We need a four-axis palletizing robot arm in the catalogue, for the integrators who build end-of-line cells in feed, cement and sugar plants. It picks up 210 kg, gripper included, out to a working radius of 2,732 mm. The tool has to hang level everywhere. At 1.6 m from the centre the tool face must work from 400 to 1,600 mm above the floor. We want at least 130° of swing to each side, 100°/s on the swing, 90°/s on the lifting axes and 130°/s at the tool, and it should come back to the same spot within ±0.5 mm. Plan on 300 a year.

It stands on a 750 mm square steel floor plate and is held by M20 anchors. Keep it under a tonne, because that's what most customers' hoists lift. The tool face is ISO 9409-1-125-6-M10 with an 80 mm recess and a 10 mm pin hole. The gripper needs an 8 mm air hose and nine signal wires, brought to a point on the arm. The control cabinet is separate, runs on 380 V and 6 kVA, and plugs into the foot with two size 10B connectors. These plants are dusty and get hosed now and then, so IP63, 0 to 45 °C. If the control runs away at full speed, solid end stops must hold the arm, and afterwards the customer should only have to change small parts.

We're a machine works: we machine and assemble, and buy in what others make better. At this volume I won't have hard metal moulds or press dies made for single parts, and two fitters with a workshop crane must be able to put one together.

---

**What the load asks**

210 kg weighs 2,060 N. At 2.732 m it tilts the foot with 5.6 kN m; with the arm's own weight I estimate 10.5 kN m. It also has 210 × 2.732² = 1,570 kg m² of inertia about the swing axis. Reach, a level tool and a safe runaway shape most of what follows.

**1. Two links on a turret, with a passive wrist**

The radius is made up of 225 mm from swing axis to shoulder, a 1,025 mm lower arm, a 1,282 mm forearm and 200 mm from wrist pivot to tool axis.

- A driven wrist pitch could keep the tool level. It would have to hold 2,060 N × 0.2 m = 412 N m all day and would put another motor, reducer and brake at the far end.
- Two parallelograms do it without power. A rear rod runs from the turret to a bell crank at the elbow, and a top rod from the crank to the wrist.

The price is dead centres. The crank's front arm, 405 mm at 42.5°, gives the top rod a lever of 405 × sin 32.5° = 218 mm with the forearm at its limit, 10° above level. The rear arm, 360 mm at 15° above level, has only 360 × sin 15° = 93 mm at full forward lean. The rods are 35 × 5 mm S355 tube. At rest, load and wrist pull the top rod with at most 3.8 kN, with the forearm at its upper buffer; pushed, it buckles at π²EI/L² = 69 kN. Each has a right-hand and a left-hand thread, so turning it levels the tool.

**2. The elbow's drive sits at the elbow**

A motor on the turret could turn the forearm through a rod. But the elbow travels 153°, which leaves such a linkage 13.5° from flat at each end. With 300 mm cranks the lever is then 70 mm, and 3,450 N m needs 49 kN in the rod. A reducer at the elbow avoids that, and the strut described below helps to carry its weight.

**3. Torque, axis by axis**

Every axis has a cycloidal reducer whose main bearings are also the joint, and a servo motor with a brake and an absolute encoder.

| Axis | Needs | Reducer, rated / peak | Ratio | Speed |
|---|---|---|---|---|
| Swing | acceleration only | 3,100 / 7,800 N m | 149 | 118°/s |
| Shoulder | 4,400 N m (estimate) | 4,900 / 12,200 N m | 171 | 105°/s |
| Elbow | 3,450 N m (2,640 from the load) | 3,700 / 9,300 N m | 171 | 105°/s |
| Tool | acceleration only | 400 / 1,000 N m | 121 | 148°/s |

The large motors give 35 N m, or 35 × 171 = 5,990 N m at shoulder and elbow before losses, so the reducers set the limit. At their peak of 105 N m they would give three times that, so each drive has its own torque limit, set to the reducer's peak, whatever the control asks: 7,800 / 149 = 52 N m at the swing's motor, 71 at the shoulder's, 54 at the elbow's and 8.2 at the tool's.

At full reach the load alone puts 2,060 × 2.307 = 4,750 N m on the shoulder, and the links come on top. I choose a nitrogen strut over a larger reducer. With the arm level it pushes about 24 kN on a 227 mm lever, or 5,450 N m. The worst place is near 45° of lean, where its lever is only 130 mm. At 0 °C it loses about 7 % of its force, some 170 N m there, which brings the shoulder to an estimated 4,570 of its 4,900 N m.

The swing drive needs a hollow centre for cables, so its motor stands beside the axis and drives a 109-tooth gear with 26 teeth. This stage comes before the reducer: 0.16 mm of backlash at 109 mm radius, divided by 35.6, is 0.11 mm at full reach.

**4. Castings where the shape is hollow**

- **Base:** grey iron, 640 mm square, with eight anchor holes outside the 444 mm reducer. At rest at full forward reach, the rear anchors pull at most about 4.7 kN each. A runaway onto the shoulder's plug brings 430 kN × 0.155 m = 67 kN m, or about 30 kN each, so anchors and floor plate must be sized for that.
- **Turret, lower arm, forearm:** ductile iron, because all three carry end-stop blows, and the first two hold shrunk pins. The lower arm is a box, 192 × 100 mm at the waist with 12 mm walls. The forearm has 8 mm walls and tapers toward the wrist.
- **Wrist housing:** aluminium A356, as it hangs at the end of both links.

**5. End stops that spend themselves**

A rigid stop would pass the blow into the reducers, so replaceable pieces fold first.

- **Swing, ±151°:** a steel tube folds at 80 kN over 64 mm and takes 5.1 kJ. The load alone brings ½ × 1,570 × 2.06² = 3.3 kJ; I estimate 4.8 kJ with the arm. That leaves too little for a drive that keeps pushing: at its peak it adds 7,800 / 0.249 = 31 kN over the same 64 mm, or 2 kJ. So the tubes must fold over 4.8 / (80 − 31) = 0.098 m. They would stand out 93 × 98 / 64 = 142 mm. The pin, on its arc, would leave such a tube's axis by up to 15 mm, half its width, and the tube would touch the heads of the reducer's screws. So the tubes' place and direction have to be worked out, and it is to be tested that such long tubes fold and do not bend aside.
- **Shoulder, 90° forward and 42.3° back:** aluminium plugs on a steel block, whose tail sits in a pocket of the turret.
- **Elbow:** a short tube at the lower end, and polyurethane buffers in the wrist. A proximity switch opens the stop circuit one degree past the forearm's working limits, whatever the encoders say.

**6. Cables and hose**

Power, signal, air and gripper lines start at the rear panel, lie in a free loop round the base's room to take the twist, and rise through a 52 mm bore. One 28.5 mm conduit takes the arm's lines past shoulder and elbow without a connector. Air and gripper signals end at a plate on the forearm. A small battery board behind a side door keeps the encoder counts.

**Making, at 300 a year**

- **Large links, crank, bracket, eyes:** sand cast, with 1.5° of draft on most walls and stock on machined faces. The lower arm's two reducer seats are milled in one clamping, so that the axes stay parallel.
- **Pins, shafts, caps, adapters, tool flange:** turned; bearing journals are ground.
- **Rods:** sawn tube with turned, threaded ends welded in.
- **Gears:** hobbed, case hardened and ground at their fits.
- **Stop blocks:** milled from bar.
- **Covers and gaskets:** laser-cut sheet, and foam cut on a steel-rule die.
- **Bought:** reducers, motors, strut, bearings, seals, connectors, conduit.

**Assembly and service**

1. Fit the base with its cable tube, stop block, connector panel and battery door.
2. Build the turret with the swing reducer, lower it on the base, screw it up from below and close the bottom.
3. Add the swing motor, shoulder drive and shoulder stop, then the lower arm.
4. Build the forearm with its drive on the bench, screw it on, and add the wrist.
5. Fit crank shaft, bracket, rods and crank. Each pivot nut tightens home on a ground spacer, so nobody has to feel for the preload.
6. Fit the strut empty, then charge it. Pull in the cables, fill the grease, and set the zeros with a gauge blade in the 6 mm slots.

**Check against the brief**

| Target | Verdict |
|---|---|
| 210 kg | not shown yet: with the load's centre on the tool axis, elbow (3,450 of 3,700 N m) and cold shoulder (4,570 of 4,900) have only 7 % to spare, on estimated masses. The links' masses and the strut's force must be settled first |
| 2,732 mm radius | met nominally; 2,731.7 mm in fact, as the elbow stops 2° short of straight |
| Tool level | met by geometry; set with the rods |
| 400 to 1,600 mm at 1.6 m | met; reaches 1,650 mm, and at 400 mm the elbow is still 35° from its lower limit |
| Swing ±130° | met, ±150°, with 20° to spare for longer tubes |
| Speeds | met on gearing; to be tested at full load. At 90°/s the shoulder's 4,400 N m take 26 N m at 2,565 rpm, where 5.5 kW give 20.5 N m continuously, so the motor's short-time curve must be checked first |
| ±0.5 mm | to be tested |
| 750 mm floor plate, M20 | fit met, 640 mm; the connector box overhangs at the rear. The anchors are still to be sized for a runaway |
| Under 1,000 kg | met by estimate, 880 kg |
| Tool face | sizes met: bolts, recess, pin and the standard's outside diameter of 160 mm, which a flange of 145 mm would miss. Its fits, H7 in recess and pin hole and h8 outside, aren't in the model yet and must be added |
| Air, signals, plugs | met: 8 mm union, 12-pin socket for the nine wires, two size 10B housings |
| 380 V, 6 kVA | to be tested as a cycle average; the shoulder alone can briefly take 4,400 × 1.83 = 8 kW. May the supply bear that? A cap at 6 kW would hold this lift to 78°/s, less the losses, under the 90 asked for |
| IP63, 0 to 45 °C | to be tested |
| No hard moulds or press dies | met; sand patterns, laser and steel-rule dies |
| Two fitters with a crane | to be tested |
| Runaway: held, small parts only | missed at the shoulder; the swing's and the elbow's stops are enough only if the drives' torque is cut. The tool axis has no stop, so a runaway winds up the gripper's hose and line: it needs one, unless the buyer counts these as small parts |

The shoulder's forward stop is the weak spot. It meets the arm at 90°, as the full radius needs 89°. That leaves 5.7° (0.1 rad), or 15.5 mm at the plug's 155 mm radius, before the rear rod's eye meets the strut's boss. A stop at 94.3° would serve low places at long reach, but leave only 1.4°, in which the plug absorbs 0.5 kJ. A full-speed runaway brings about 3.1 kJ, which alone flattens the plug by 14 mm at an estimated 430 kN. The block should still hold the arm, which is to be tested, but if the drive keeps pushing, the rear rod bends, and the reducer needs inspection in any case. So the plug must be sized anew for blow, drive and weight: 3.1 + (12.2 + 4.4) × 0.1 = 4.8 kJ. That still puts 4.8 / 0.0155 = 310 kN on the reducer's bearings; if its maker does not allow it, the stop must sit further out. At the elbow, a full-speed runaway also pushes the conduit's fitting aside, so it needs a look afterwards. Past the forearm's working limits, the elbow relies on its switch and brakes, which by estimate stop it only 0.5° before the upper buffer and 0.3° before the lower, so both must be able to take a blow; that is to be tested. The forearm's upper limit is 10° above level, and it meets its buffer at 25°. With both 10° higher, the lever at the buffer would be 53 mm, and a drive still pushing with 9,300 N m would put at least (9,300 − 3,450) / 0.053 = 110 kN on the top rod, which buckles at 69 kN. At 25° the lever is 405 × sin 17.5° = 122 mm and the push, with nothing on the flange, still (9,300 − 810) / 0.122 = 70 kN. The push runs on through wrist, pivots, crank and rear rod, so these, the buffer, the top rod and the elbow's tube must be sized for the drive's peak plus the full-speed blow.

**Open points**

The model that follows has none of these changes yet.

- Release waits for the swing's tubes, the shoulder's plug and what the reducer's maker allows there, the elbow's stops, and both rods with their pivots, crank and wrist.
- It also waits for the links' masses, the strut's force, the motor's curve, the anchors' size, the tool face's fits, and the buyer's answers on supply peaks and a stop for the tool axis.

design.py (build123d, millimetres) builds the pieces and their assembly, and ends with product, the parts list, where each made piece names the folder of its shop programs. Its other words: bodies: what moves as one, the first standing still; joins: how the copies of a body hold; joints: a tree, each at 0 in the pose drawn; stops: copies that meet at the end of a range; loops: pins that close a linkage; couples: gears, screws, belts and cables; cables: drawn only; order: each copy with the way it comes from, and how far; show: about six seconds of the product at work; stands: false if it is held, hung or bolted down; mounted: what a wall, door or bench holds; yearly: how many are made in a year; spec: the ratings, loads, sizes and flows of such a product; drives: what moves each axis; tools: tool points with their payload; unit: two parts of one bought reducer or screw; tolerances: datums, sizes and fits that matter, by piece. Part 1 of 4:

FILE: design.py
"""Four-axis palletizing robot: 210 kg payload, 2732 mm working radius."""

import math
from collections import namedtuple
from functools import cache

from build123d import *


# Links are drawn lying on their side: X along the link, Y up or across, and Z, the "depth", along the joint axes

# ---- Axes and linkage
J2_X, J2_Z = 225, 570
ARM_L, FOREARM_L, WRIST_L = 1025, 1282, 200
DROOP, FOREARM_LOWEST, FOREARM_HIGHEST = -0.75, -90, 10  # the forearm's angle over level as it stands, and its working limits
FOREARM_TRIPS, FOREARM_STOPS = (FOREARM_LOWEST - 1, FOREARM_HIGHEST + 1), (-110, 25)  # its switch opens, and it meets the wrist's buffers
REAR_ARM, REAR_ANGLE, FRONT_ARM, FRONT_ANGLE = 360, 165, 405, 42.5  # the bell crank
ROD_PLANE, STRUT_PLANE = 178, 245
STRUT_BELOW, STRUT_ABOVE = 250, 543  # the balancer's pins, from J2

# ---- Foundry and shop
DRAFT, STOCK, LEAD_IN = 1.5, 4, 1
SLOPE = math.tan(math.radians(DRAFT))
PRESS = 0.04  # pins in their eyes and bosses, on the diameter
SHRINK = 0.07  # the balancer's pins, the stop pin, the crush tubes and the wrist shaft, which go in chilled
TIGHT = 0.02  # bearing seats, under the outer ring
SLIP, PILOT_SLIP = 0.04, 0.03  # spigots in their seats, off the spigot; those of reducers, adapters and motors, H7/h6
MARK_W, MARK_DEEP = 6, 2.5  # zero marks: at an axis's zero one gauge blade enters a slot in each link
PITCH = {3: 0.5, 4: 0.7, 5: 0.8, 6: 1, 8: 1.25, 10: 1.5, 12: 1.75, 14: 2, 16: 2}
CLEARANCE = {3: 3.4, 4: 4.5, 5: 5.5, 6: 6.6, 8: 9, 10: 11, 12: 13.5, 14: 15.5, 16: 17.5}
HEAD = {3: 5.5, 4: 7, 5: 8.5, 6: 10, 8: 13, 10: 16, 12: 18, 14: 21, 16: 24}  # ISO 4762
SOCKET = {3: 2.5, 4: 3, 5: 4, 6: 5, 8: 6, 10: 8, 12: 10, 14: 12, 16: 14}
COUNTERBORE = {5: 10, 6: 11, 8: 14, 10: 18, 12: 20, 16: 26}

# ---- RV reducers: radii, and heights from the output face. rings: (thread, radius, angles in each of three clusters)
Reducer = namedtuple("Reducer", "carrier case flange flange_from flange_to length bolt_r bolts bolt_m orbit sun planet_z planet_t centre rings")
RV1 = Reducer(176, 196, 222, 46, 72, 88, 210, 12, 16, 125, 63, 90, 12, 33, ((16, 135, (-27, -9, 9, 27)),))
RV2 = Reducer(120, 141, 166, 72, 98, 122, 155, 24, 10, 62, 18, 3, 14, 27, ((10, 105, (-34.5, -23, -11.5, 0, 11.5, 23, 34.5)), (14, 75, (-10, 10))))
RV3 = Reducer(110, 123, 146, 83, 108, 122, 136, 16, 10, 58, 18, 3, 14, 27, ((10, 101, (-32.5, -19.5, -6.5, 6.5, 19.5, 32.5)), (14, 80, (-10, 10))))
RV4 = Reducer(58, 71, 84, 34, 50, 68, 77.5, 12, 6, 30, 8, 2, 9, 16, ((8, 49, (-20, 0, 20)),))
NOSE, SPIGOT = 7, 5  # the case starts this far behind the output face; the carrier sits this deep in its link
CASE_PHASE = {RV1: 15, RV2: 7.5, RV3: 7.5, RV4: 15}
JACK_PHASE = {RV2: -7.5, RV3: -33.75}  # two holes in the case's flange, to draw it out by
RATIO_1, RATIO_23, RATIO_4 = 35.6, 171, 121  # input gear to carrier, with the case held

# ---- Servo motors: heights from the flange face. key: width, height, length
Motor = namedtuple("Motor", "frame pilot bolt_r bolt_m flange body brake length shaft shaft_l key end_m")
LARGE = Motor(180, 114.3, 100, 12, 18, 190, 240, 280, 35, 58, (10, 8, 32), 10)
SMALL = Motor(110, 95, 65, 8, 12, 104, 132, 154, 19, 35, (6, 6, 20), 5)
PILOT_H = 4
O_CORD, O_DEEP, O_WIDE = 3, 2.3, 4  # O-rings and their grooves
O_RINGS = {392: 380, 282: 270, 246: 235, 170: 160, 142: 134}  # a seat, and the free bore of the ring that is stretched 2 to 3.5 % onto its spigot
O_LEAD_IN, O_LEAD_ANGLE = 3, 30  # the seat's mouth is 2 wider than the ring on its groove
PORT_THREAD, PORT_SUNK = 16, 5  # grease ports in round walls
MOTOR_BEHIND = 183  # J2 and J3: from the output face to the motor's flange

# ---- Base
PLATE, PLATE_CORNER, PLATE_T = 640, 45, 28
CONE_FOOT, CONE_TOP, BASE_SEAT = 212, 192, 124
BASE_TOP = BASE_SEAT + SPIGOT
ROOM_R, ROOM_TOP, J1_SCREW_Z = 160, 92, 95
RIB_T, RIB_END, RIB_ANGLES = 24, 322, (33, 147, 213, 327)
REAR, FRAME_FRONT, FRAME_W, FRAME_H = -380, -324, 230, 145
DUCT_W, DUCT_H, DUCT_ROOM, DUCT_ROOF = 166, 113, 132, 80
PANEL, PANEL_T, PANEL_Z, PANEL_WINDOW, PANEL_SCREWS = (196, 108), 4, 82, (124, 76), (170, 84)
WINDOW_CORNER, WINDOW_DEEP = 11, 16
DOOR_Y, DOOR, DOOR_Z, DOOR_WINDOW, DOOR_SCREWS = -238, (156, 70), 70, (122, 48), (142, 52)
LUG_X, LUG_W, LUG_Y, LUG_H, LUG_HOLES = 102, 32, 290, 108, (52, 90)  # pads for fork-lift brackets
ANCHOR_D, ANCHOR_SPOT, ANCHOR_SEAT, ANCHOR_A, ANCHOR_B = 22, 44, 26, 282, 235  # M20 anchors
ANCHORS = [(sx * a, sy * b) for a, b in ((ANCHOR_A, ANCHOR_B), (ANCHOR_B, ANCHOR_A)) for sx in (1, -1) for sy in (1, -1)]
COVER_D, COVER_T, COVER_SUNK, COVER_SCREW_R, COVER_SCREWS = 372, 2, 6, 177, 6
FOAM, REBATE, GASKET_GAP = 3, 2, 0.5  # the covers seat on iron and squeeze their gaskets by a third
DOOR_REBATE, PANEL_REBATE, COVER_REBATE, COVER_GASKET_BORE = 6, 12, 340, 327
CELL_HOLDER, HOLDER_PEG, HOLDER_PEGS = 5, 2.64, [(2.25, -6), (-44.25, 6)]  # Keystone 2460 holder for an AA cell
SHEET = 3
TUBE_D, TUBE_BORE, TUBE_FROM, TUBE_TO = 60, 52, 100, 296
ENTRY_D, ENTRY_Z, ENTRY_T = 66, 299, 14  # the cables' seal over the tube
POWER_D, ARM_POWER_D, WRIST_POWER_D, SIGNAL_D, BATTERY_D, EARTH_D, SWITCH_D = 11, 12, 8, 7, 4, 4, 4
AIR_D, TOOL_LINE_D, BULKHEAD_M = 8, 6, 16  # the gripper's air hose and nine-core line, and the thread of their fittings
LANE_PITCH, LANE_Z, CONTACT_PITCH = 14, 46, 16
# each line of the harness: its size, its x and y in the cable tube, and its y and height over the panel's middle in the harness clamp
Lane = namedtuple("Lane", "d x y grip_y grip_z")
LANES = [*[Lane(d, LANE_PITCH * k, y, grip_y, CONTACT_PITCH * k) for y, grip_y, sizes in ((12, -36, (POWER_D, POWER_D, ARM_POWER_D)), (-14, 44, [SIGNAL_D] * 3)) for k, d in zip((1, 0, -1), sizes)],
         Lane(AIR_D, -LANE_PITCH, -2, 0, 0), Lane(TOOL_LINE_D, 0, -2, 31, 8)]
BATTERY_GRIP, EARTH_GRIP = (52, -8), (-50, -8)
J1_LOOP = [(-266, 0), (-135, 0), (-65, -118), (55, -118), (120, -65), (120, 0), (0, 0)]  # the harness lies free round the base's room: 0.88 m or more take J1's twist
GRIP, GRIP_OFF, GRIP_SCREWS = (112, 60, 16), 30, [(0, -24), (0, 24)]  # the harness clamp stands behind the panel and comes out with it
EARTH_IN, EARTH_PAD, EARTH_OUT, LUG_T = (-72, -48), (-104, -58, -64, -32, 10), 13, 1.7  # earth screws under the ceiling and below the panel
STOP_R, STOP_PIN_D, STOP_PIN_L, STOP_SHANK, STOP_LUG, STOP_LUG_R, STOP_DRIFT = 249, 30, 35, 36, 38, 35, 18
# J1's end stops: at this angle the pin meets a steel tube on the block. It folds at 80 kN over 64 mm, 5.1 kJ against the 4.8 kJ of full speed, load and reach, and is changed after a crash
STOP_ANGLE, CRUSH_Z, CRUSH_D, CRUSH_BORE, CRUSH_L, CRUSH_END, CRUSH_SUNK = 151, 146, 30, 25, 101, 9, 8
BLOCK_X, BLOCK_Z, BLOCK, BLOCK_SCREW_Y, BLADE_T, BLADE_H = -247, 105, (42, 100, 24), 36, 16, 59  # the block's foot, and a plain blade as high as the tubes that it backs
BLOCK_PAD, BLOCK_SLOT = (66, 148, 122), (BLOCK[0] + 0.2, BLOCK[1] + 0.2, 5)  # the foot is sunk in the duct's roof, whose walls take the blow
SOCKET_Y, SOCKET_CUT, SOCKET_SCREWS = 40, (35, 60), (32, 83)  # size 10B bulkhead housings
BOARD, BOARD_CORNER, BOARD_T, BOARD_HOLES, BATTERY_PLUG, STANDOFF = (112, 42), 2, 1.6, (102, 32), (42, 0), 8

# ---- Turret
DRUM_R, DRUM_FROM, DRUM_TO, STEP_R, STEP_TO = 231, 170, 314, 191, 338
WALL_FAR, WALL_NEAR, WALL_REAR_TOP = -19, 29, 527
HOUSING_R, HOUSING_FAR, CHAMBER_D = 180, -99, 170
CHIN_Z, CHIN_X = 286, 329
ARCH_X, ARCH_W, ARCH_TOP = -8, 90, 422
CEILING, CENTRE_BOSS_R, CENTRE_BOSS_Z = 300, 62, 254
MESH, J1_MOTOR_Z, MOTOR_PAD, PINION_HOLE = 116.5, 328, 176, 80  # where the J1 motor stands
J1_MOTOR_THREAD, J1_MOTOR_DRILL = 20, 23  # its screws' holes stay blind over the gear chamber
TURRET_PLATE, TURRET_PAD = (98, 389), 33
J2_PORT = (520, -54)  # grease port: height and depth
J1_INLET_Y, J1_INLET_Z, J1_LEVEL = 189, 110, 280  # grease goes in through the base until it shows at the turret's plug
CARRIER_RING, MOTOR_RING = 72, 125  # bores of the O-rings under the J1 carrier and motor
STRUT_BOSS_R, STRUT_BOSS, STRUT_CAST_R = 45, 160, 17
CRADLE_R, CRADLE_TOP, WALL_HOLE = 186, 42, (46, 366)  # the chin's horn under the arm's hub; a thread for a cable holder
# J2's end stop is a block on the reducer's flange. Its tail lies in a pocket of the turret, whose walls take the blow; two of the case's screws only hold it down
J2_STOP_ANGLE, J2_STOP_SPAN, J2_STOP_IN, J2_STOP_END, J2_STOP_W, J2_STOP_H, J2_STOP_CORNER, J2_STOP_SINK = 120, 17, 143, 204, 100, 32, 10, 11
J2_STOP_PLAY, J2_STOP_WALL = 0.2, 24
# an aluminium plug on each end of the block gives from 95 kN on, bears the drive's peak with the load's weight (107 kN), and is changed after a crash
J2_PLUG_D, J2_PLUG_L, J2_PLUG_Z, J2_PLUG_STEM, J2_PLUG_SUNK = 20, 20, 22, 8, 10
DOGS, DOG_R, DOG_END = [(1, -90, 14), (-1, 42.3, 11)], 165, 25  # two dogs on the arm's hub: the block's end that each meets, J2's angle there, and half its span
MODULE, PINION_TEETH, GEAR_TEETH, BACKLASH = 2, 26, 109, 0.08
GEAR_Z, GEAR_W, GEAR_SCREW_R, GEAR_SCREWS, GEAR_BORE, GEAR_PILOT = 230, 20, 54, 6, 64, 90
THIN_BEARING, THIN_BEARING_Z = (80, 100, 10), 256
CENTRE_SEAT, WAVE = 15, (93, 99.5, 0.8, 3)  # the upper one slides under a wave spring: bore, outside, sheet, fitted height
WAVES, WAVE_FREE = 5, 5  # it preloads both bearings with 210 N
CENTRE_RELIEF = CENTRE_SEAT + 2
ADAPTER_D, ADAPTER_T, ADAPTER_SPIGOT, ADAPTER_SCREW_R, ADAPTER_PAIR = 256, 20, 14, 116, 15  # its screws stand in pairs, clear of the grease ways

# ---- Lower arm
ARM_FAR, ARM_MID, ARM_NEAR, ARM_WALL = 46, 96, 146, 12
# along the arm, half width, radius of the edges
ARM_ROWS = [(0, 160, 9), (40, 155, 9), (100, 143, 10), (170, 130, 13), (250, 118, 18), (340, 108, 22), (440, 100, 25), (540, 96, 26),
            (640, 97, 25), (740, 103, 21), (830, 113, 16), (910, 124, 11), (980, 133, 9), (ARM_L, 136, 9)]
# the shank's hollow keeps the waist's width, and the near wall thickens to a rim round each recess, where the box is open
ARM_CORE_W, ARM_CORE_CORNER, ARM_RIM, ARM_WELL_FLOOR = 168, 14, 24, 64
ARM_NEAR_WALLS = [(100, ARM_RIM), (270, ARM_RIM), (400, ARM_WALL), (685, ARM_WALL), (815, ARM_RIM), (940, ARM_RIM)]  # along the arm, thickness
# x, floor, screw seat, mounting face, recess radius, cup radius, and the recess's small end: centre and radius
Hub = namedtuple("Hub", "x floor seat face recess cup end_x end_r")
HUB2 = Hub(0, 118, 108, 84, 131, 144, 168, 97)
HUB3 = Hub(ARM_L, 131, 122, 98, 118, 127, ARM_L - 108, 96)
LENS_IN, LENS_SPAN = 58, 45  # the pockets of the screw clusters
ARM_PORTS = [(0, 84, 180), (ARM_L, 76, 160)]  # grease ports: hub, radius, angle
VENT_X, VENT_DEEP = (228, 838), 37
ARM_BOSS_R, CUP_STOCK = 40, 3
FAR_WALL_HOLES = [(x, y) for x in (212, 848) for y in (-16, 16)]  # threads for cable holders
# J3's lower end stop: at this angle the pad under the forearm's root meets a short crush tube in a lug on the far wall. The tube is changed after a crash
J3_STOP_ANGLE, J3_CRUSH_L = -65.3, 50
# the lug runs across the wall, with the blow. Its width, edge radius, milled face and outline (places behind the tube's seat, depths, radii)
J3_LUG_W, J3_LUG_EDGE, J3_LUG_FACE, J3_LUG_OUTLINE = 46, 6, 50, [(-122, 56), (-5, 8, 12), (-3, -53, 8), (26, -53, 8), (64, 68)]
J3_LUG_CHILLS = [(14, -24), (20, 20), (-36, 30)]  # chills on each of its cheeks
CLAMPS = [(236, 26, 62), (ARM_L + 25, 86, HUB3.floor - 2)]  # seats of the conduit's clamps, on the far wall and behind the crank's hub

# ---- Forearm
ROOT_R, ROOT_FAR, ROOT_NEAR, FOREARM_MID, FOREARM_WALL = 157, -115, 5, -30, 8
TIP_R, TIP_W = 57, 61
# along the forearm, underside, top, far side, near side, radius of the edges
FOREARM_ROWS = [(0, -155, 153, -112, 1, 20), (200, -141, 136, -110, 4, 20), (450, -120, 109, -100, 15, 20), (800, -92, 82, -82, 35, 19),
                (1100, -68, 62, -65, 50, 18), (FOREARM_L, -54, 53, -56, 56, 17)]
FOREARM_PLATES = [(328, 16, 1), (328, -112, -1), (1080, -72, -1), (940, -80, -1)]  # cable plates and the gripper's outlet plate: x, depth of the seat, side
PAD_CHILL_D, PAD_CHILLS = 60, [(-35, 0), (25, 30), (25, -30)]  # chills round the window of each far pad, two at its thick end, so that it freezes before the wall
FOREARM_PADS = [(165, 148), (400, 126)]  # on top, for a valve block: x, height
PAD_SCREW_X, PAD_SCREW_Z = 7, FOREARM_MID - 9
LOW_PADS = [(322, -134), (1176, 61)]  # under the root and over the tip: x, height
STOP_RIB_T, STOP_RIB_H = 10, 66  # a rib inside takes the end stop's blow from the root's pad to both side walls
# the forearm's limit switch, in the wrist's far cheek, sees one of two vanes on the forearm's tip from each trip angle to past the stop
SWITCH_R, SWITCH_ANGLE, SWITCH_GAP, VANE_R, VANE_SPAN = 75, -30, 2, 83, 12
TIP_DOG_R, TIP_DOG_FACE, TIP_DOG_T, TIP_DOG_NEAR = 112, 11, 20, 48  # the dog that ends the forearm's way up, 17.5 degrees short of the top rod's dead centre
J3_PORT_Z, PLATE_THREAD, PLATE_DRILL = -38, 8.5, 10
CABLE_PLATE, CABLE_PAD, CABLE_SEAT, CABLE_PLATE_SCREWS, CABLE_WINDOW, GLAND_HOLE = (88, 78), (90, 80), (92, 82), (70, 60), 56, 32.2

# ---- Wrist
WRIST_R, WRIST_UNDER, WRIST_RING, CHEEK_IN, J4_MOTOR_Y, J4_MOTOR_SEAT = 97, -85, -53, 65, -47, 114
# height, front, near side, radius of the near corner
WRIST_ROWS = [(WRIST_RING, 298, 97, 92), (0, 301, 98, 90), (60, 306, 102, 80), (130, 315, 112, 60), (200, 327, 129, 38), (274, 337, 148, 22)]
WRIST_WELL = [(J4_MOTOR_Y - 3, 279, 78, 75), (0, 283, 78, 72), (60, 287, 80, 60), (130, 294, 87, 40), (232, 300, 104, 14)]
WRIST_WINDOW = [(250, 200), (150, 42), (225, -4)]
J4_PORT_Y = -59
FORK_END = 107  # the slot that the forearm's tip turns in
# a lug on the near wall carries two buffers: one for the forearm's dog, one for its top, each that far from the pivot
BUFFER_D, BUFFER_H, BUFFER_STUD, BUFFER_Z, BUFFER_UP, BUFFER_DOWN, WRIST_LUG_FRONT = 30, 12, 6, 28, 98, 106, 124
WRIST_GRIP, WRIST_GRIP_AT, WRIST_GRIP_SCREWS, WRIST_GRIP_LANES = (46, 16, 38), (108, 40, -88), [(-16, 0), (16, 0)], (12, 26)  # clamp of the J4 cables, on the far wall
TOOL_D, TOOL_T = 160, 30
TOOL_PCD, TOOL_RECESS, TOOL_RECESS_DEEP, TOOL_PIN = 125, 80, 8, 10  # holes, recess and pin of ISO 9409-1-125-6-M10

# ---- Pivots: taper roller bearings are bore, outside, width, outer ring's width; nuts are thread, outside, height
SMALL_TAPER, LARGE_TAPER = (30, 55, 17, 13), (50, 80, 20, 15.5)  # 32006, 32010
SMALL_SEAL, LARGE_SEAL, INPUT_SEAL = (40, 55, 7), (60, 80, 8), (50, 72, 8)
SMALL_NUT, LARGE_NUT = (30, 44, 10.7), (50, 68, 12.9)  # GUK slotted nuts with a nylon insert
FINE = 1.5  # pitch of the nuts and the rod ends
PAST_NUT = 4.3  # a shaft's end past its nut: two full threads and the chamfer
SPACER_WALL, SPACER_PLAY = 3, 0.1  # each nut is tightened home on a spacer between the cones, which is ground to give 0.03 of preload
BOSS_R, BOSS_L, BOSS_GAP, SEAT_DEEP, RIDGE = 40, 60, 2, 25, 5
HUB_R, HUB_FROM, HUB_SEAT_DEEP, HUB_RIDGE = 57, 174, 29, 20
CAP_T, CAP_SPIGOT, CAP_HOLLOW, PIVOT_CAP_SCREW_R, HUB_CAP_SCREW_R, HUB_CAP_SEAT, FRONT_CAP_TURN = 6, 2, 3, 34, 49, 88, 65
PEDESTAL_D, PEDESTAL_SEAT, PEDESTAL_T, PEDESTAL_PILOT, PEDESTAL_SCREW_R, PEDESTAL_SCREWS = 128, 148, 23, 50, 44, 6

# ---- Rods, crank, bracket, balancer
EYE_R, EYE_W, STEM_R, COLLAR_R, COLLAR_FROM, COLLAR_FLATS, EYE_L, EYE_THREAD = 39, 44, 21, 26, 114, 46, 132, 48
ROD_D, ROD_WALL, ROD_M, ROD_END, ROD_THREAD, ROD_VENT = 35, 5, 30, 94, 65, 3
ROD_BUTT, ROD_BEVEL, ROD_SPIGOT, ROD_SPIGOT_L = 186, 4, 24.7, 24
ROD_NUT = (46, 24)  # across flats, height
EYE_FAR, EYE_NEAR = ROD_PLANE - EYE_W / 2, ROD_PLANE + EYE_W / 2
CRANK_FROM, CRANK_TO = EYE_NEAR + BOSS_GAP, EYE_NEAR + BOSS_GAP + BOSS_L
WEB_FAR, WEB_MID, WEB_NEAR = 208, 223, 238
HORN_NEAR, HORN_FAR = EYE_FAR - BOSS_GAP, EYE_FAR - BOSS_GAP - BOSS_L
BRACKET_FAR, BRACKET_MID, BRACKET_FLOOR, BRACKET_NEAR, BRACKET_L, BRACKET_W = 72, 94, 102, 118, 228, 94
BRACKET_SCREWS, BRACKET_DOWELS = [(-26, -206), (26, -206), (-26, -148), (26, -135)], [(-26, -177), (26, -177)]
BRACKET_SCREW_SEAT, DOWEL, DOWEL_SUNK = 91, (12, 60), 30  # the dowels take the rear rod's twist
STRUT_EYE_R, STRUT_EYE_T, STRUT_EYE_L, STRUT_EYE_THREAD = 43, 30, 102, 36
BALL_JOINT = (35, 55, 25, 20)  # GE35UK: bore, outside, inner ring's width, outer ring's width
STRUT_SHANK, STRUT_SHANK_L, RETAINER_D, RETAINER_T, RETAINER_SCREW_R = 60, 90, 42, 8, 11
STRUT_SCREW_SEAT = 58  # a screw from the far side holds each of the balancer's pins on the floor of its bore
BARREL_D, BARREL_L, BARREL_HEAD, PISTON_ROD_D, STROKE = 86, 333, 20, 40, 235


def polar(radius, angle):
    return radius * math.cos(math.radians(angle)), radius * math.sin(math.radians(angle))


def circle_of(radius, count, phase=0):
    return [polar(radius, phase + 360 * k / count) for k in range(count)]


def corners(width, height):
    return [(x * width / 2, y * height / 2) for x, y in ((1, 1), (-1, 1), (-1, -1), (1, -1))]


def centred(width, height, radius):
    return -width / 2, width / 2, -height / 2, height / 2, radius


def cluster_holes(ring, phase=0):
    return [polar(ring[1], phase + cluster + angle) for cluster in (0, 120, 240) for angle in ring[2]]


def cranks(rv):
    return circle_of(rv.orbit, 3, 60)


def case_holes(rv):
    return circle_of(rv.bolt_r, rv.bolts, CASE_PHASE[rv])


def motor_holes(motor):
    return circle_of(motor.bolt_r, 4, 45)


J1_MOTOR = polar(MODULE * (PINION_TEETH + GEAR_TEETH) / 2, MESH)
REAR_PIN, FRONT_PIN = polar(REAR_ARM, REAR_ANGLE), polar(FRONT_ARM, FRONT_ANGLE)
ANCHOR_PIN = (J2_X + REAR_PIN[0], J2_Z + REAR_PIN[1])
STRUT_PIN = (J2_X, J2_Z - STRUT_BELOW)
ADAPTER_HOLES = [hole for way in (1, -1) for hole in circle_of(ADAPTER_SCREW_R, 4, way * ADAPTER_PAIR)]
PIVOT_CAP_HOLES, HUB_CAP_HOLES = circle_of(PIVOT_CAP_SCREW_R, 4, 45), circle_of(HUB_CAP_SCREW_R, 4)
PEDESTAL_HOLES, COVER_HOLES = circle_of(PEDESTAL_SCREW_R, PEDESTAL_SCREWS), circle_of(COVER_SCREW_R, COVER_SCREWS, 30)
FLIP, ALONG_X = Rot(180, 0, 0), Rot(0, 90, 0)
UPRIGHT = Rot(-90, 0, 0)  # turns Z into a link's Y
CUT = Mode.SUBTRACT
ON = (Align.CENTER, Align.CENTER, Align.MIN)
UNDER = (Align.CENTER, Align.CENTER, Align.MAX)


# ---- Features that many pieces share

def outline(*points):
    """A polygon; a point with a third figure is rounded by that radius."""
    with BuildSketch() as sketch:
        with BuildLine():
            Polyline(*[p[:2] for p in points], close=True)
        make_face()
        for p in points:
            if len(p) == 3:
                fillet(sketch.vertices().sort_by_distance((p[0], p[1], 0))[0], p[2])
    return sketch.face()


def oblong(x0, x1, y0, y1, radius):
    return outline((x0, y0, radius), (x1, y0, radius), (x1, y1, radius), (x0, y1, radius))


def sector(inner, outer, span):
    """Part of a ring, span degrees to each side of +X."""
    with BuildSketch() as sketch:
        with BuildLine():
            for radius in (inner, outer):
                ThreePointArc(polar(radius, -span), (radius, 0), polar(radius, span))
            for angle in (-span, span):
                Line(polar(inner, angle), polar(outer, angle))
        make_face()
    return sketch.face()


@cache
def turned(*profile):
    """A solid about Z from (radius, z) points."""
    with BuildPart() as part:
        revolve(outline(*profile).moved(Location(Plane.XZ)), Axis.Z)
    return part.part


def pocket(width, height, radius, depth):
    """From z = 0 down, or up if depth is negative."""
    return Solid.extrude(oblong(*centred(width, height, radius)), (0, 0, -depth))


def ring(bore, outside, z0, z1):
    return turned((bore / 2, z0), (outside / 2, z0), (outside / 2, z1), (bore / 2, z1))


def tapered(face, z0, z1, edge=0, taper=DRAFT):
    """The face drawn from z0 to z1 with draft, its far edge rounded."""
    plane = Plane(origin=(0, 0, z0), z_dir=(0, 0, z1 - z0))
    with BuildPart() as part:
        extrude(face.moved(Pos(0, 0, z0)), abs(z1 - z0), dir=plane.z_dir)
        draft(part.faces() - part.faces().filter_by(Plane.XY), plane, taper)
        if edge:
            fillet(part.faces().filter_by(Plane.XY).sort_by(Axis(plane.origin, plane.z_dir))[-1].edges(), edge)
    return part.part


def drafted(face, low, mid, high, edge=0, taper=DRAFT):
    """The face at the parting, drawn both ways with draft."""
    with BuildPart() as part:
        add([tapered(face, mid, high, edge, taper), tapered(face, mid, low, edge, taper)])
    return part.part


def blend(casting, radius, *points):
    """Fillets the inside corners that run past the points."""
    fillet([casting.edges().sort_by_distance(point)[0] for point in points], radius)


def boss(radius, low, mid, high, edge=2):
    """A cast barrel, widest at the parting."""
    return turned((0, low), (radius - (mid - low) * SLOPE, low, edge), (radius, mid), (radius - (high - mid) * SLOPE, high, edge), (0, high))


def hollow(radius, floor, mouth, edge=4):
    """A cast recess that widens from its floor to its mouth, or a boss that widens toward its foot."""
    return turned((0, floor), (radius, floor, edge), (radius + abs(mouth - floor) * SLOPE, mouth), (0, mouth))


def waisted(radius, low, mid, high):
    """A cast through hole, narrowest at the parting."""
    return turned((0, low), (radius + (mid - low) * SLOPE, low), (radius, mid), (radius + (high - mid) * SLOPE, high), (0, high))


def faced(radius, height=12):
    """The stock that is milled off above z = 0."""
    return turned((0, 0), (radius, 0), (radius, height), (0, height))


def bored(diameter, depth):
    """A seat below z = 0 with its lead-in."""
    r = diameter / 2
    return turned((0, 0), (r + LEAD_IN, 0), (r, -LEAD_IN), (r, -depth), (0, -depth))


def o_ring_seat(diameter, depth):
    """A seat below z = 0 whose lead-in gathers the O-ring on a spigot."""
    r = diameter / 2
    return turned((0, 0), (r + O_LEAD_IN * math.tan(math.radians(O_LEAD_ANGLE)), 0), (r, -O_LEAD_IN), (r, -depth), (0, -depth))


def sunk(diameter, depth):
    return turned((0, 0), (diameter / 2, 0), (diameter / 2, -depth), (0, -depth))


def drill_point(diameter, angle=140):
    return diameter / 2 / math.tan(math.radians(angle / 2))


def drilled(diameter, depth, angle=140):
    return turned((0, 0), (diameter / 2, 0), (diameter / 2, -depth), (0, -depth - drill_point(diameter, angle)))


def tap_drill(m, pitch=None):
    return round((m - (pitch or PITCH[m])) * 10 + 0.1) / 10


def tapped(m, depth, pitch=None, drill=None):
    """A blind thread below z = 0; the drill goes three pitches deeper."""
    core, drill = tap_drill(m, pitch), drill or depth + 3 * (pitch or PITCH[m])
    return turned((0, 0), (m / 2, 0), (m / 2, -depth), (core / 2, -depth), (core / 2, -drill), (0, -drill - drill_point(core)))


def counterbored(m, sink, depth):
    head, shank = COUNTERBORE[m] / 2, CLEARANCE[m] / 2
    return turned((0, 0), (head, 0), (head, -sink), (shank, -sink), (shank, -depth), (0, -depth))


def face_groove(bore):
    """For an O-ring of that bore, below z = 0."""
    return ring(bore + O_CORD - O_WIDE, bore + O_CORD + O_WIDE, -O_DEEP, 0)


def grease_port(place, depth):
    return tapped(10, PORT_THREAD, 1, depth).moved(place)


def rebate(window, width):
    """Width, height and corner radius, that far outside a window."""
    return window[0] + 2 * width, window[1] + 2 * width, WINDOW_CORNER + width


def pattern(feature, points):
    return [feature.moved(Pos(x, y)) for x, y in points]


def bearing_seats(bearing, length, first, ridge):
    """Two outer ring seats with a ridge between them, from z = 0 up to length."""
    r, inner = (bearing[1] - TIGHT) / 2, bearing[1] / 2 - 3
    return turned((0, 0), (r + LEAD_IN, 0), (r, LEAD_IN), (r, first), (inner, first), (inner, first + ridge), (r, first + ridge),
                  (r, length - LEAD_IN), (r + LEAD_IN, length), (0, length))


def pivot_cuts(length=BOSS_L):
    """What is machined in a rod pivot's boss: the eye lies under z = 0, the cap on z = length."""
    return [faced(BOSS_R + 4).moved(FLIP), faced(BOSS_R + 4).moved(Pos(0, 0, length)), bearing_seats(SMALL_TAPER, length, SEAT_DEEP, RIDGE),
            *pattern(tapped(4, 9).moved(Pos(0, 0, length)), PIVOT_CAP_HOLES)]


def plate_cuts():
    """The seat of a cable plate at z = 0, with its four threads."""
    return [pocket(*CABLE_SEAT, 5, -12), *pattern(tapped(5, PLATE_THREAD, drill=PLATE_DRILL), corners(*CABLE_PLATE_SCREWS))]


def strut_hole():
    """The bore of a balancer pin as cast."""
    return hollow(STRUT_CAST_R, ARM_MID + 2, STRUT_BOSS + STOCK + 1)


def strut_cuts(radius):
    """A balancer pin's boss at z = 0, with the seat of its screw behind."""
    seat = STRUT_BOSS - STRUT_SCREW_SEAT
    return [faced(radius + 1), bored(STRUT_SHANK, STRUT_SHANK_L), sunk(CLEARANCE[12], seat), sunk(COUNTERBORE[12], STRUT_SCREW_SEAT - ARM_FAR + 1).moved(Pos(0, 0, -seat))]


def zero_mark(place, start, end):
    """A slot along that frame's X, below its z = 0."""
    return pocket(end - start + MARK_W, MARK_W, MARK_W / 2 - 0.01, 3 * MARK_DEEP).moved(place * Pos((start + end) / 2, 0, 2 * MARK_DEEP))


def slice_at(x, y0, y1, z0, mid, z1, radius):
    """A link's section across X, with draft from the parting and round edges."""
    up, down = (z1 - mid) * SLOPE, (mid - z0) * SLOPE
    face = outline((y1, mid), (y1 - up, z1, radius), (y0 + up, z1, radius), (y0, mid), (y0 + down, z0, radius), (y1 - down, z0, radius))
    return face.moved(Location(Plane.YZ.offset(x)))


def between(rows, x):
    """A row at x, straight between its neighbours."""
    a, b = next((a, b) for a, b in zip(rows, rows[1:]) if x <= b[0])
    return tuple(p + (q - p) * (x - a[0]) / (b[0] - a[0]) for p, q in zip(a, b))


# ---- Base: grey iron, moulded upright

PANEL_FACE = Location(Plane(origin=(REAR, 0, PANEL_Z), x_dir=(0, -1, 0), z_dir=(-1, 0, 0)))
DOOR_FACE = Location(Plane(origin=(0, DOOR_Y, DOOR_Z), x_dir=(1, 0, 0), z_dir=(0, -1, 0)))
LUG_SPOTS = [(x, z) for x in (-LUG_X, LUG_X) for z in LUG_HOLES]
BLOCK_HOLES = [(BLOCK_X, y) for y in (-BLOCK_SCREW_Y, BLOCK_SCREW_Y)]
CARRIER_BORES = [(0, 0), *cranks(RV1)]
J1_INLET = Pos(cranks(RV1)[0][0], J1_INLET_Y, J1_INLET_Z) * UPRIGHT, 83


def lug_face(way):
    return Location(Plane(origin=(0, -way * (LUG_Y - 3), 0), x_dir=(way, 0, 0), z_dir=(0, -way, 0)))


@cache
def base_outside():
    half, short, foot = PLATE / 2, PLATE / 2 - PLATE_CORNER, PLATE_T - 2
    with BuildPart() as base:
        add(tapered(outline((half, -short), (half, short), (short, half), (-short, half), (-half, short), (-half, -short), (-short, -half), (short, -half)), -STOCK, PLATE_T, 2))
        add(turned((0, foot), (CONE_FOOT + 8, foot), (CONE_FOOT + 7, PLATE_T + 1), (CONE_FOOT, PLATE_T + 6, 8), (CONE_TOP, BASE_TOP + STOCK, 2), (RV1.carrier - 3, BASE_TOP + STOCK), (RV1.carrier - 4, BASE_SEAT + 3), (0, BASE_SEAT + 3)))
        slope = turned((0, foot), (RIB_END + 3, foot), (CONE_TOP - 4, BASE_TOP - 1), (0, BASE_TOP - 1))
        rib = tapered(oblong(CONE_TOP - 20, RIB_END + 20, -RIB_T / 2 - 2, RIB_T / 2 + 2, 4), foot, BASE_TOP) & slope
        add([rib.rotate(Axis.Z, angle) for angle in RIB_ANGLES])
        buttress = outline((CONE_TOP - 20, foot), (CONE_FOOT + 34, foot), (CONE_TOP + 3, BASE_TOP - 2), (CONE_TOP - 20, BASE_TOP - 2))
        add(Solid.extrude(buttress.moved(Location(Plane.XZ.offset(-60))), (0, -120, 0)) & tapered(oblong(150, 280, -42, 42, 4), foot, BASE_TOP))
        # connector box and the duct from it
        add(tapered(oblong(REAR - STOCK - 1.5, FRAME_FRONT + 9, -FRAME_W / 2 - 4, FRAME_W / 2 + 4, 6), -STOCK, FRAME_H, 4))
        duct = outline((REAR + 20, foot), (-150, foot), (-150, DUCT_H - 2), (FRAME_FRONT + 42, DUCT_H - 2, 10), (FRAME_FRONT + 4, FRAME_H - 4), (REAR + 20, FRAME_H - 4))
        add(Solid.extrude(duct.moved(Location(Plane.XZ.offset(-100))), (0, -200, 0)) & tapered(oblong(REAR, -140, -DUCT_W / 2 - 2, DUCT_W / 2 + 2, 4), foot, FRAME_H))
        add(tapered(oblong(*centred(*BLOCK_PAD[:2], 5)), DUCT_H - 6, BLOCK_PAD[2], 2).moved(Pos(BLOCK_X, 0)))
        # battery box and transport lugs
        add(tapered(oblong(-LUG_X, LUG_X, DOOR_Y - STOCK - 1, -140, 4), foot, LUG_H + 5, 3))
        for x in (-LUG_X, LUG_X):
            add(tapered(oblong(x - LUG_W / 2 - 1, x + LUG_W / 2 + 1, -LUG_Y - 1, LUG_Y + 1, 4), foot, LUG_H, 5))
        feet = base.edges().filter_by(GeomType.LINE).filter_by_position(Axis.Z, PLATE_T, PLATE_T).filter_by(Plane.XY)
        fillet([edge for edge in feet if edge.length > 60 and max(map(abs, edge.center())) < ANCHOR_A], 5)
    return base.part


@cache
def base_room():
    with BuildPart() as room:
        add(hollow(ROOM_R, ROOM_TOP, -STOCK - 40, 8))
        roof = ROOM_TOP - 2  # lower than the screws' seats
        tunnel = outline((REAR + 14, 22, 6), (-120, 22), (-120, roof), (BLOCK_X + 58, roof, 10), (BLOCK_X + 40, DUCT_ROOF, 10), (BLOCK_X - 30, DUCT_ROOF, 10), (FRAME_FRONT - 4, FRAME_H - 18, 8), (REAR + 14, FRAME_H - 18, 6))
        extrude(tunnel.moved(Location(Plane.XZ)), DUCT_ROOM / 2, both=True)
        side_room = outline((-66, 40, 6), (66, 40, 6), (66, roof, 6), (-66, roof, 6))
        extrude(side_room.moved(Location(Plane.XZ.offset(110))), -DOOR_Y - 110 - 14)
    return room.part


def make_base():
    with BuildPart() as base:
        add(base_outside())
        add(base_room(), mode=CUT)
        split(bisect_by=Plane.XY, keep=Keep.TOP)
        split(bisect_by=Plane.YZ.offset(REAR), keep=Keep.TOP)
        with Locations((0, 0, BASE_TOP)):  # seat of the J1 carrier and of the cable tube
            add([faced(CONE_TOP + 4), bored(2 * RV1.carrier, SPIGOT), sunk(TUBE_BORE, BASE_TOP)], mode=CUT)
        with Locations((0, 0, BASE_SEAT)):
            add([bored(TUBE_D, BASE_SEAT - TUBE_FROM), *pattern(sunk(CLEARANCE[16], 50), cluster_holes(RV1.rings[0])),
                 *pattern(face_groove(CARRIER_RING), CARRIER_BORES), drilled(8, BASE_SEAT - J1_INLET_Z).moved(Pos(*CARRIER_BORES[1]))], mode=CUT)
        add(grease_port(*J1_INLET), mode=CUT)
        with Locations((0, 0, J1_SCREW_Z)):
            add([*pattern(sunk(COUNTERBORE[16], 12), cluster_holes(RV1.rings[0])), Solid.extrude(oblong(*EARTH_PAD), (0, 0, -6))], mode=CUT)
        with Locations(Pos(*EARTH_IN, J1_SCREW_Z) * FLIP):
            add(tapped(6, 12), mode=CUT)
        with Locations((0, 0, ANCHOR_SEAT)):
            add([*pattern(faced(ANCHOR_SPOT / 2), ANCHORS), *pattern(sunk(ANCHOR_D, PLATE_T), ANCHORS)], mode=CUT)
        with Locations((0, 0, BLOCK_Z)):  # stop block
            add([pocket(*BLOCK_SLOT, -BLOCK[2]).moved(Pos(BLOCK_X, 0)), *pattern(sunk(12, BLOCK_Z - DUCT_ROOF + 1), BLOCK_HOLES)], mode=CUT)
        with Locations(Pos(0, 0, COVER_SUNK)):
            add([sunk(COVER_D + 2, COVER_SUNK), faced(COVER_REBATE / 2, REBATE)], mode=CUT)
        with Locations(Pos(0, 0, COVER_SUNK) * FLIP):
            add(pattern(tapped(5, 12), COVER_HOLES), mode=CUT)
        with Locations(PANEL_FACE):
            add([pocket(*PANEL_WINDOW, WINDOW_CORNER, WINDOW_DEEP), pocket(*rebate(PANEL_WINDOW, PANEL_REBATE), REBATE), *pattern(tapped(6, 12), [*corners(*PANEL_SCREWS), (0, EARTH_OUT - PANEL_Z)])], mode=CUT)
        with Locations(DOOR_FACE):
            add([pocket(DOOR[0] + 4, DOOR[1] + 4, WINDOW_CORNER, -12), pocket(*DOOR_WINDOW, WINDOW_CORNER, WINDOW_DEEP), pocket(*rebate(DOOR_WINDOW, DOOR_REBATE), REBATE),
                 *pattern(tapped(5, 12), corners(*DOOR_SCREWS))], mode=CUT)
        for way in (1, -1):
            with Locations(lug_face(way)):
                add([*pattern(faced(10), LUG_SPOTS), *pattern(tapped(12, 22), LUG_SPOTS)], mode=CUT)
    return base.part


# ---- Turret: ductile iron, parted in the plane of J1

J2_FLANGE = HUB2.face - RV2.flange_to  # depth of the seat of the J2 case
J2_ADAPTER = HUB2.face - MOTOR_BEHIND + ADAPTER_T
J1_FLANGE = BASE_SEAT + RV1.flange_to
J2_FACE = WALL_NEAR + 3
J2_STOP = Pos(J2_X, J2_Z, HUB2.face - RV2.flange_from) * Rot(0, 0, J2_STOP_ANGLE)
J2_STOP_POCKET = (J2_STOP_IN, J2_STOP_END + J2_STOP_PLAY / 2, -(J2_STOP_W + J2_STOP_PLAY) / 2, (J2_STOP_W + J2_STOP_PLAY) / 2, J2_STOP_CORNER - 2)
PAD_CUT = (-104, 97, -91, 104, 5)  # what is milled round the motor's axis
MOTOR_SEAT = Pos(J1_MOTOR[0], J1_MOTOR_Z, -J1_MOTOR[1]) * UPRIGHT
J2_PORT_FACE = Pos(J2_X + HOUSING_R - 4, *J2_PORT) * ALONG_X
J1_OUTLET = Pos(0, J1_LEVEL, -DRUM_R - 1) * FLIP, 58
J1_MARK = Pos(0, DRUM_FROM) * UPRIGHT * FLIP, -DRUM_R - 33, -DRUM_R - 14
J2_MARK = Pos(J2_X, J2_Z, J2_FACE), -HOUSING_R - 2, 4 - RV2.flange


def slab(x0, x1, y0, y1, low=-260, high=260):
    return drafted(outline((x0, y0), (x1, y0), (x1, y1), (x0, y1)), low, 0, high, taper=1)

@cache
def turret_outside():
    under, front = DRUM_FROM - 5.8, J2_X + HOUSING_R
    with BuildPart() as turret:
        # drum, step, and the shelf that runs forward from the drum
        add(turned((0, 100), (DRUM_R, 100), (DRUM_R, 400), (0, 400)).moved(UPRIGHT) & slab(-300, 300, under, DRUM_TO + 3))
        add(turned((0, 200), (STEP_R, 200), (STEP_R, 400), (0, 400)).moved(UPRIGHT) & slab(-300, 300, 250, STEP_TO + 2, WALL_FAR + 1))
        shelf = outline((118, -196), (CHIN_X - 4, -84), (CHIN_X - 1, 0), (CHIN_X - 4, -HOUSING_FAR - 2), (118, 196), (100, 0))
        add(Solid.extrude(shelf.moved(UPRIGHT), (0, 400, 0)) & slab(0, 400, CHIN_Z - 2, DRUM_TO))
        # upright wall, running out into the shoulder housing
        top = (J2_X + polar(HOUSING_R - 2, 121)[0], J2_Z + polar(HOUSING_R - 2, 121)[1])
        add(drafted(outline((3 - STEP_R, 325), (J2_X, 325), (J2_X, J2_Z), top, (3 - STEP_R, WALL_REAR_TOP, 12)), WALL_FAR, 0, WALL_NEAR, 3))
        with BuildSketch(mode=Mode.PRIVATE) as housing:
            with BuildLine():
                ThreePointArc((front, J2_Z), (J2_X, J2_Z + HOUSING_R), (J2_X - polar(HOUSING_R, 66)[0], J2_Z - polar(HOUSING_R, 66)[1]))
                Polyline((J2_X - polar(HOUSING_R, 66)[0], J2_Z - polar(HOUSING_R, 66)[1]), (170, CHIN_Z), (CHIN_X, CHIN_Z), (368, 384), (375, 446), (front, 488), (front, J2_Z))
            make_face()
            fillet([v for v in housing.vertices() if v.X > 360 and v.Y < 500], 40)
        add(drafted(housing.face(), HOUSING_FAR, 0, WALL_NEAR + 1, 3))
        add(turned((0, 0), (HOUSING_R - 3, 0), (HOUSING_R - 4, WALL_NEAR + STOCK + 3), (0, WALL_NEAR + STOCK + 3)).moved(Pos(J2_X, J2_Z)))
        # the chin, which carries the balancer's lower pin
        rows = [(CHIN_Z + 6, 140, CHIN_X - 2, 180, 84), (376, 176, 360, 112, 52), (387, 180, 362, 26, 26)]
        loft([outline((a - 5, -2), (b + 2, -2), (b, -d), (a, -c)).moved(Pos(0, y) * UPRIGHT) for y, a, b, c, d in rows], ruled=True)
        add(hollow(STRUT_BOSS_R, STRUT_BOSS + STOCK, 0, 3).moved(Pos(*STRUT_PIN)))
        with BuildSketch(mode=Mode.PRIVATE) as horn:
            with BuildLine():
                rim = [Vector(J2_X, J2_Z) + polar(CRADLE_R, angle) for angle in (-80, -60, -36)]
                ThreePointArc(*rim)
                Polyline(rim[2], (370, 444), (359, 378), (rim[0].X, 378), rim[0])
            make_face()
        add(tapered(horn.face(), WALL_NEAR - 4, CRADLE_TOP))
        # pads and lugs
        x, y = ANCHOR_PIN
        add(tapered(outline((x - 50, y - BRACKET_L - 4, 5), (x + 50, y - BRACKET_L - 4, 5), (x + 50, y - 78, 5), (x - 50, y - 136, 5)), WALL_NEAR - 2, TURRET_PAD + STOCK))
        add(tapered(oblong(*centred(*CABLE_PAD, 5)), WALL_NEAR - 2, TURRET_PAD + STOCK).moved(Pos(*TURRET_PLATE)))
        add(tapered(oblong(J1_MOTOR[0] - MOTOR_PAD / 2 - 4, J1_MOTOR[0] + MOTOR_PAD / 2 + 4, 280, J1_MOTOR_Z + 7, 8), 0, -J1_MOTOR[1] - MOTOR_PAD / 2, 3, 1))
        nose = STOP_R + STOP_LUG_R
        lug = outline((DRUM_R - 20, -STOP_LUG_R - 12), (nose, 3 - STOP_LUG_R, STOP_LUG_R - 4), (nose, STOP_LUG_R - 3, STOP_LUG_R - 4), (DRUM_R - 20, STOP_LUG_R + 12))
        add(Solid.extrude(lug.moved(UPRIGHT), (0, 400, 0)) & slab(0, 400, under + 1, DRUM_FROM + STOP_LUG))
        add(drafted(oblong(DRUM_R - 18, DRUM_R + 7, DRUM_FROM + 20, CHIN_Z + 6, 2), -25, 0, 25, 2))
        add(drafted(oblong(-DRUM_R - 28, -DRUM_R + 20, under + 2, DRUM_FROM + 14, 3), -10, 0, 10, 2))  # zero mark
        # cast hollows
        with BuildSketch(mode=Mode.PRIVATE) as arch:
            with Locations((ARCH_X, (ARCH_TOP + STEP_TO) / 2 + 2)):
                Rectangle(ARCH_W, ARCH_TOP - STEP_TO - 4)
            fillet(arch.vertices().group_by(Axis.Y)[-1], ARCH_W / 2 - 1)
        add([tapered(arch.face(), 0, way * 32, taper=-DRAFT) for way in (1, -1)], mode=CUT)
        add(tapered(oblong(ARCH_X, TURRET_PLATE[0] + 34, STEP_TO + 8, ARCH_TOP - 6, 12), 0, WALL_FAR - 3, taper=-DRAFT), mode=CUT)  # cable way
        add([waisted(CABLE_WINDOW / 2, -30, 0, 50).moved(Pos(*TURRET_PLATE)), strut_hole().moved(Pos(*STRUT_PIN))], mode=CUT)
        for corner in ((0, DRUM_TO, STEP_R), (J2_X - HOUSING_R, J2_Z, WALL_FAR), (-150, DRUM_TO, -97), (205, CHIN_Z, -106), (STRUT_PIN[0], STRUT_PIN[1] + STRUT_BOSS_R, 103)):
            blend(turret, 5, corner)
        half, end = J2_STOP_W / 2 + J2_STOP_WALL, J2_STOP_END + J2_STOP_WALL
        lug = outline((J2_STOP_IN, -half - 16), (end, -half, 16), (end, half, 16), (J2_STOP_IN, half + 16))  # round the J2 stop's pocket
        add(drafted(lug, WALL_FAR + 6, 0, J2_FACE - 1, 3).moved(Pos(J2_X, J2_Z) * Rot(0, 0, J2_STOP_ANGLE)))
    return turret.part


@cache
def turret_room():
    """The J1 gear chamber."""
    r = RV1.case - STOCK
    return turned((0, 100), (r, 100), (r, 244, 8), (178, 264, 10), (178, CEILING, 8), (CENTRE_BOSS_R + 2, CEILING, 8), (CENTRE_BOSS_R, CENTRE_BOSS_Z - STOCK, 2),
                  (ENTRY_D / 2 - STOCK, CENTRE_BOSS_Z - STOCK), (ENTRY_D / 2 - STOCK, STEP_TO + 6), (0, STEP_TO + 7.5)).moved(UPRIGHT)


@cache
def shoulder_room():
    """The J2 gear chamber, open at both ends."""
    flange, case, chamber, adapter = RV2.flange - 3, RV2.case - 3, CHAMBER_D / 2 - 3, ADAPTER_D / 2 - 2
    return turned((0, -140), (adapter - 2, -140), (adapter, J2_ADAPTER - 3, 4), (chamber, J2_ADAPTER - 3, 2), (chamber, J2_FLANGE - 23, 2), (case, J2_FLANGE - 23, 4), (case, J2_FLANGE + 3, 2),
                  (flange, J2_FLANGE + 3, 4), (flange - 2, 76), (0, 76)).moved(Pos(J2_X, J2_Z))


@cache
def chin_room():
    """Open to the far side; its roof follows the chin."""
    room = drafted(outline((188, 314, 14), (310, 314, 14), (338, 382, 14), (188, 368, 14)), -150, 0, 110)
    upper = tapered(outline((196, 350, 14), (312, 350, 14), (354, 452, 14), (288, 432, 60), (196, 420, 14)), -58, -150)
    column = hollow(STRUT_BOSS_R - 1, STRUT_SCREW_SEAT - 3, STRUT_BOSS).moved(Pos(*STRUT_PIN))  # round the balancer's pin
    gutter = boss(16, -148, 0, STRUT_SCREW_SEAT + 4).moved(Pos(*STRUT_PIN))  # the way to its screw
    return room.split(Plane(origin=(200, 314, 90), z_dir=(0.28, 0.46, 1)), Keep.BOTTOM) + upper + gutter - column


def make_turret():
    with BuildPart() as turret:
        add(turret_outside())
        add([turret_room(), shoulder_room(), chin_room()], mode=CUT)
        split(bisect_by=Plane.XZ.offset(-DRUM_FROM), keep=Keep.BOTTOM)
        below = UPRIGHT * FLIP
        with Locations(Pos(0, DRUM_FROM) * below):  # J1 case and stop pin
            add([bored(2 * RV1.flange + 2, J1_FLANGE - DRUM_FROM), *[hole.moved(Pos(STOP_R, 0)) for hole in (bored(STOP_PIN_D, STOP_SHANK), sunk(STOP_DRIFT, STOP_LUG + 1))]], mode=CUT)
        with Locations(Pos(0, J1_FLANGE) * below):
            add([o_ring_seat(2 * RV1.case, 20), *pattern(tapped(16, 28), case_holes(RV1))], mode=CUT)
        with Locations(Pos(0, CENTRE_BOSS_Z) * below):  # centre gear's bearing and cable tube's seal
            add([faced(CENTRE_BOSS_R + 3), bored(THIN_BEARING[1] + SLIP, CENTRE_SEAT), sunk(92, CENTRE_RELIEF), sunk(ENTRY_D, STEP_TO + 8 - CENTRE_BOSS_Z)], mode=CUT)
        with Locations(Pos(0, CENTRE_BOSS_Z + CENTRE_RELIEF) * below):
            add(bored(LARGE_SEAL[1], 9), mode=CUT)
        with Locations(MOTOR_SEAT):
            add([Solid.extrude(oblong(*PAD_CUT), (0, 0, 10)), bored(LARGE.pilot, PILOT_H + 1), sunk(PINION_HOLE, 34), face_groove(MOTOR_RING), *pattern(tapped(12, J1_MOTOR_THREAD, drill=J1_MOTOR_DRILL), motor_holes(LARGE))], mode=CUT)
        with Locations((J2_X, J2_Z, J2_FACE)):  # J2 case
            add([faced(HOUSING_R), bored(2 * RV2.flange + 2, J2_FACE - J2_FLANGE)], mode=CUT)
        with Locations((J2_X, J2_Z, J2_FLANGE)):
            add([o_ring_seat(2 * RV2.case, 26), *pattern(tapped(10, 22), case_holes(RV2))], mode=CUT)
        with Locations(J2_STOP):
            add(Solid.extrude(oblong(*J2_STOP_POCKET), (0, 0, J2_STOP_H)), mode=CUT)
        with Locations(Pos(J2_X, J2_Z, J2_ADAPTER) * FLIP):
            add([faced(ADAPTER_D / 2 + 2, 30), o_ring_seat(CHAMBER_D, 42), *pattern(tapped(10, 20), ADAPTER_HOLES)], mode=CUT)
        with Locations((*ANCHOR_PIN, TURRET_PAD)):
            add([Solid.extrude(oblong(-54, 54, -BRACKET_L - 8, -70, 1), (0, 0, 10)), *pattern(tapped(12, 26), BRACKET_SCREWS), *pattern(drilled(DOWEL[0], DOWEL_SUNK + 2), BRACKET_DOWELS)], mode=CUT)
        with Locations((*STRUT_PIN, STRUT_BOSS)):
            add(strut_cuts(STRUT_BOSS_R), mode=CUT)
        with Locations((*WALL_HOLE, WALL_NEAR)):
            add(tapped(6, 12), mode=CUT)
        add([zero_mark(*J1_MARK), zero_mark(*J2_MARK)], mode=CUT)
        with Locations((*TURRET_PLATE, TURRET_PAD)):
            add(plate_cuts(), mode=CUT)
        with Locations(J2_PORT_FACE):
            add([faced(8), tapped(10, 12, 1, 112)], mode=CUT)
        add(grease_port(*J1_OUTLET), mode=CUT)
    return turret.part


# ---- Lower arm: ductile iron, a hollow box between two cups

ARM_VENTS = [Pos(x, 3 - between(ARM_ROWS, x)[1], ARM_MID) * UPRIGHT * FLIP for x in VENT_X]
ARM_MARKS = [(Pos(hub.x, 0, ARM_FAR + 4) * Rot(0, 0, 90) * FLIP, hub.cup - 4, hub.cup + 20) for hub in (HUB2, HUB3)]
DOG_TURNS = [Rot(0, 0, J2_STOP_ANGLE + way * J2_STOP_SPAN - angle - 90) for way, angle, _ in DOGS]  # where the block's ends stand when a dog meets its plug
J3_LUG = Pos(ARM_L, 0) * Rot(0, 0, J3_STOP_ANGLE - 90) * Pos(*LOW_PADS[0]) * Rot(0, 0, -90) * Pos(J3_CRUSH_L - CRUSH_SUNK, 0)  # X runs with the blow
J3_CRUSH_SEAT = J3_LUG * Pos(0, 0, FOREARM_MID) * Rot(0, -90, 0)


def arm_slice(x, half, edge, far_wall=0, near_wall=0):
    return slice_at(x, -half, half, ARM_FAR + far_wall, ARM_MID, ARM_NEAR - near_wall, edge)


def stop_lug():
    with BuildPart() as lug:
        extrude(outline(*J3_LUG_OUTLINE).moved(Location(Plane.XZ)), J3_LUG_W / 2, both=True)
        draft(lug.faces().filter_by(Plane.XZ), Plane(origin=(0, 0, ARM_FAR), z_dir=(0, 0, -1)), DRAFT)
        first, *_, last = lug.faces().sort_by(Axis.Y)
        fillet([edge for cheek in (first, last) for edge in cheek.edges() if edge.center().Z < ARM_FAR], J3_LUG_EDGE)
    return lug.part


@cache
def lower_arm_outside():
    with BuildPart() as arm:
        loft([arm_slice(*row) for row in ARM_ROWS])
        add(stop_lug().moved(J3_LUG))
        fillet(arm.edges(Select.NEW), 4)
        for (x, half, edge), keep in ((ARM_ROWS[0], Keep.BOTTOM), (ARM_ROWS[-1], Keep.TOP)):
            add(boss(half, ARM_FAR, ARM_MID, ARM_NEAR, edge).moved(Pos(x, 0) * Rot(0, 0, 90)).split(Plane.YZ.offset(x), keep))
        for turn, (way, _, span) in zip(DOG_TURNS, DOGS):
            add(drafted(sector(HUB2.cup - 6, DOG_R, span + 1), DOG_END, ARM_MID, ARM_MID + 6).moved(turn * Rot(0, 0, way * (span + 6))))
        foot = ARM_BOSS_R + 8
        add(turned((0, ARM_NEAR - 4), (foot + 2, ARM_NEAR - 4), (foot, ARM_NEAR + 1), (ARM_BOSS_R, ARM_NEAR + 5, 6), (ARM_BOSS_R - 1, STRUT_BOSS + STOCK), (0, STRUT_BOSS + STOCK)).moved(Pos(STRUT_ABOVE, 0)))
        add(hollow(PEDESTAL_D / 2 + 1, PEDESTAL_SEAT + 3, HUB3.floor - 2, 2).moved(Pos(ARM_L, 0)))
        add(strut_hole().moved(Pos(STRUT_ABOVE, 0)), mode=CUT)
        for hub in (HUB2, HUB3):
            add(hollow(hub.cup, hub.face - SPIGOT - CUP_STOCK, DOG_END - 5, 3).moved(Pos(hub.x, 0)), mode=CUT)
    return arm.part


def recess_outline(hub):
    turn = math.degrees(math.acos((hub.recess - hub.end_r) / abs(hub.end_x - hub.x)))
    way = math.copysign(1, hub.end_x - hub.x)
    (a, b), (c, d) = polar(hub.recess, turn), polar(hub.end_r, turn)
    a, c = hub.x + way * a, hub.end_x + way * c
    with BuildSketch() as sketch:
        with BuildLine():
            ThreePointArc((a, b), (hub.x - way * hub.recess, 0), (a, -b))
            Line((a, -b), (c, -d))
            ThreePointArc((c, -d), (hub.end_x + way * hub.end_r, 0), (c, d))
            Line((c, d), (a, b))
        make_face()
    return sketch.face()


@cache
def lower_arm_room():
    """The hollow shank and the two recesses that open into it."""
    with BuildPart() as room:
        loft([arm_slice(x, ARM_CORE_W / 2, ARM_CORE_CORNER, ARM_WALL, wall) for x, wall in ARM_NEAR_WALLS], ruled=True)
        add([tapered(recess_outline(hub), ARM_NEAR, ARM_WELL_FLOOR, 6) for hub in (HUB2, HUB3)])  # wells between solid flanks
        for hub in (HUB2, HUB3):  # the cups over the reducers stay
            add(turned((0, 30), (hub.cup + 12, 30), (hub.cup + 12, hub.floor - 14, 6), (hub.cup - 4, hub.floor + 1), (hub.cup - 4, 160), (0, 160)).moved(Pos(hub.x, 0)), mode=CUT)
        add(turned((0, 30), (STRUT_BOSS_R, 30), (STRUT_BOSS_R, 160), (0, 160)).moved(Pos(STRUT_ABOVE, 0)), mode=CUT)
        add(hollow(18, CLAMPS[0][2] + 3, 30, 2).moved(Pos(*CLAMPS[0][:2])), mode=CUT)
        for hub in (HUB2, HUB3):
            add(tapered(recess_outline(hub), ARM_NEAR, hub.floor, 3))
            add(tapered(recess_outline(hub), ARM_NEAR, ARM_NEAR + 42))  # core print
        add(hollow(PEDESTAL_D / 2, PEDESTAL_SEAT + 3, HUB3.floor - 2, 2).moved(Pos(ARM_L, 0)), mode=CUT)
    return room.part
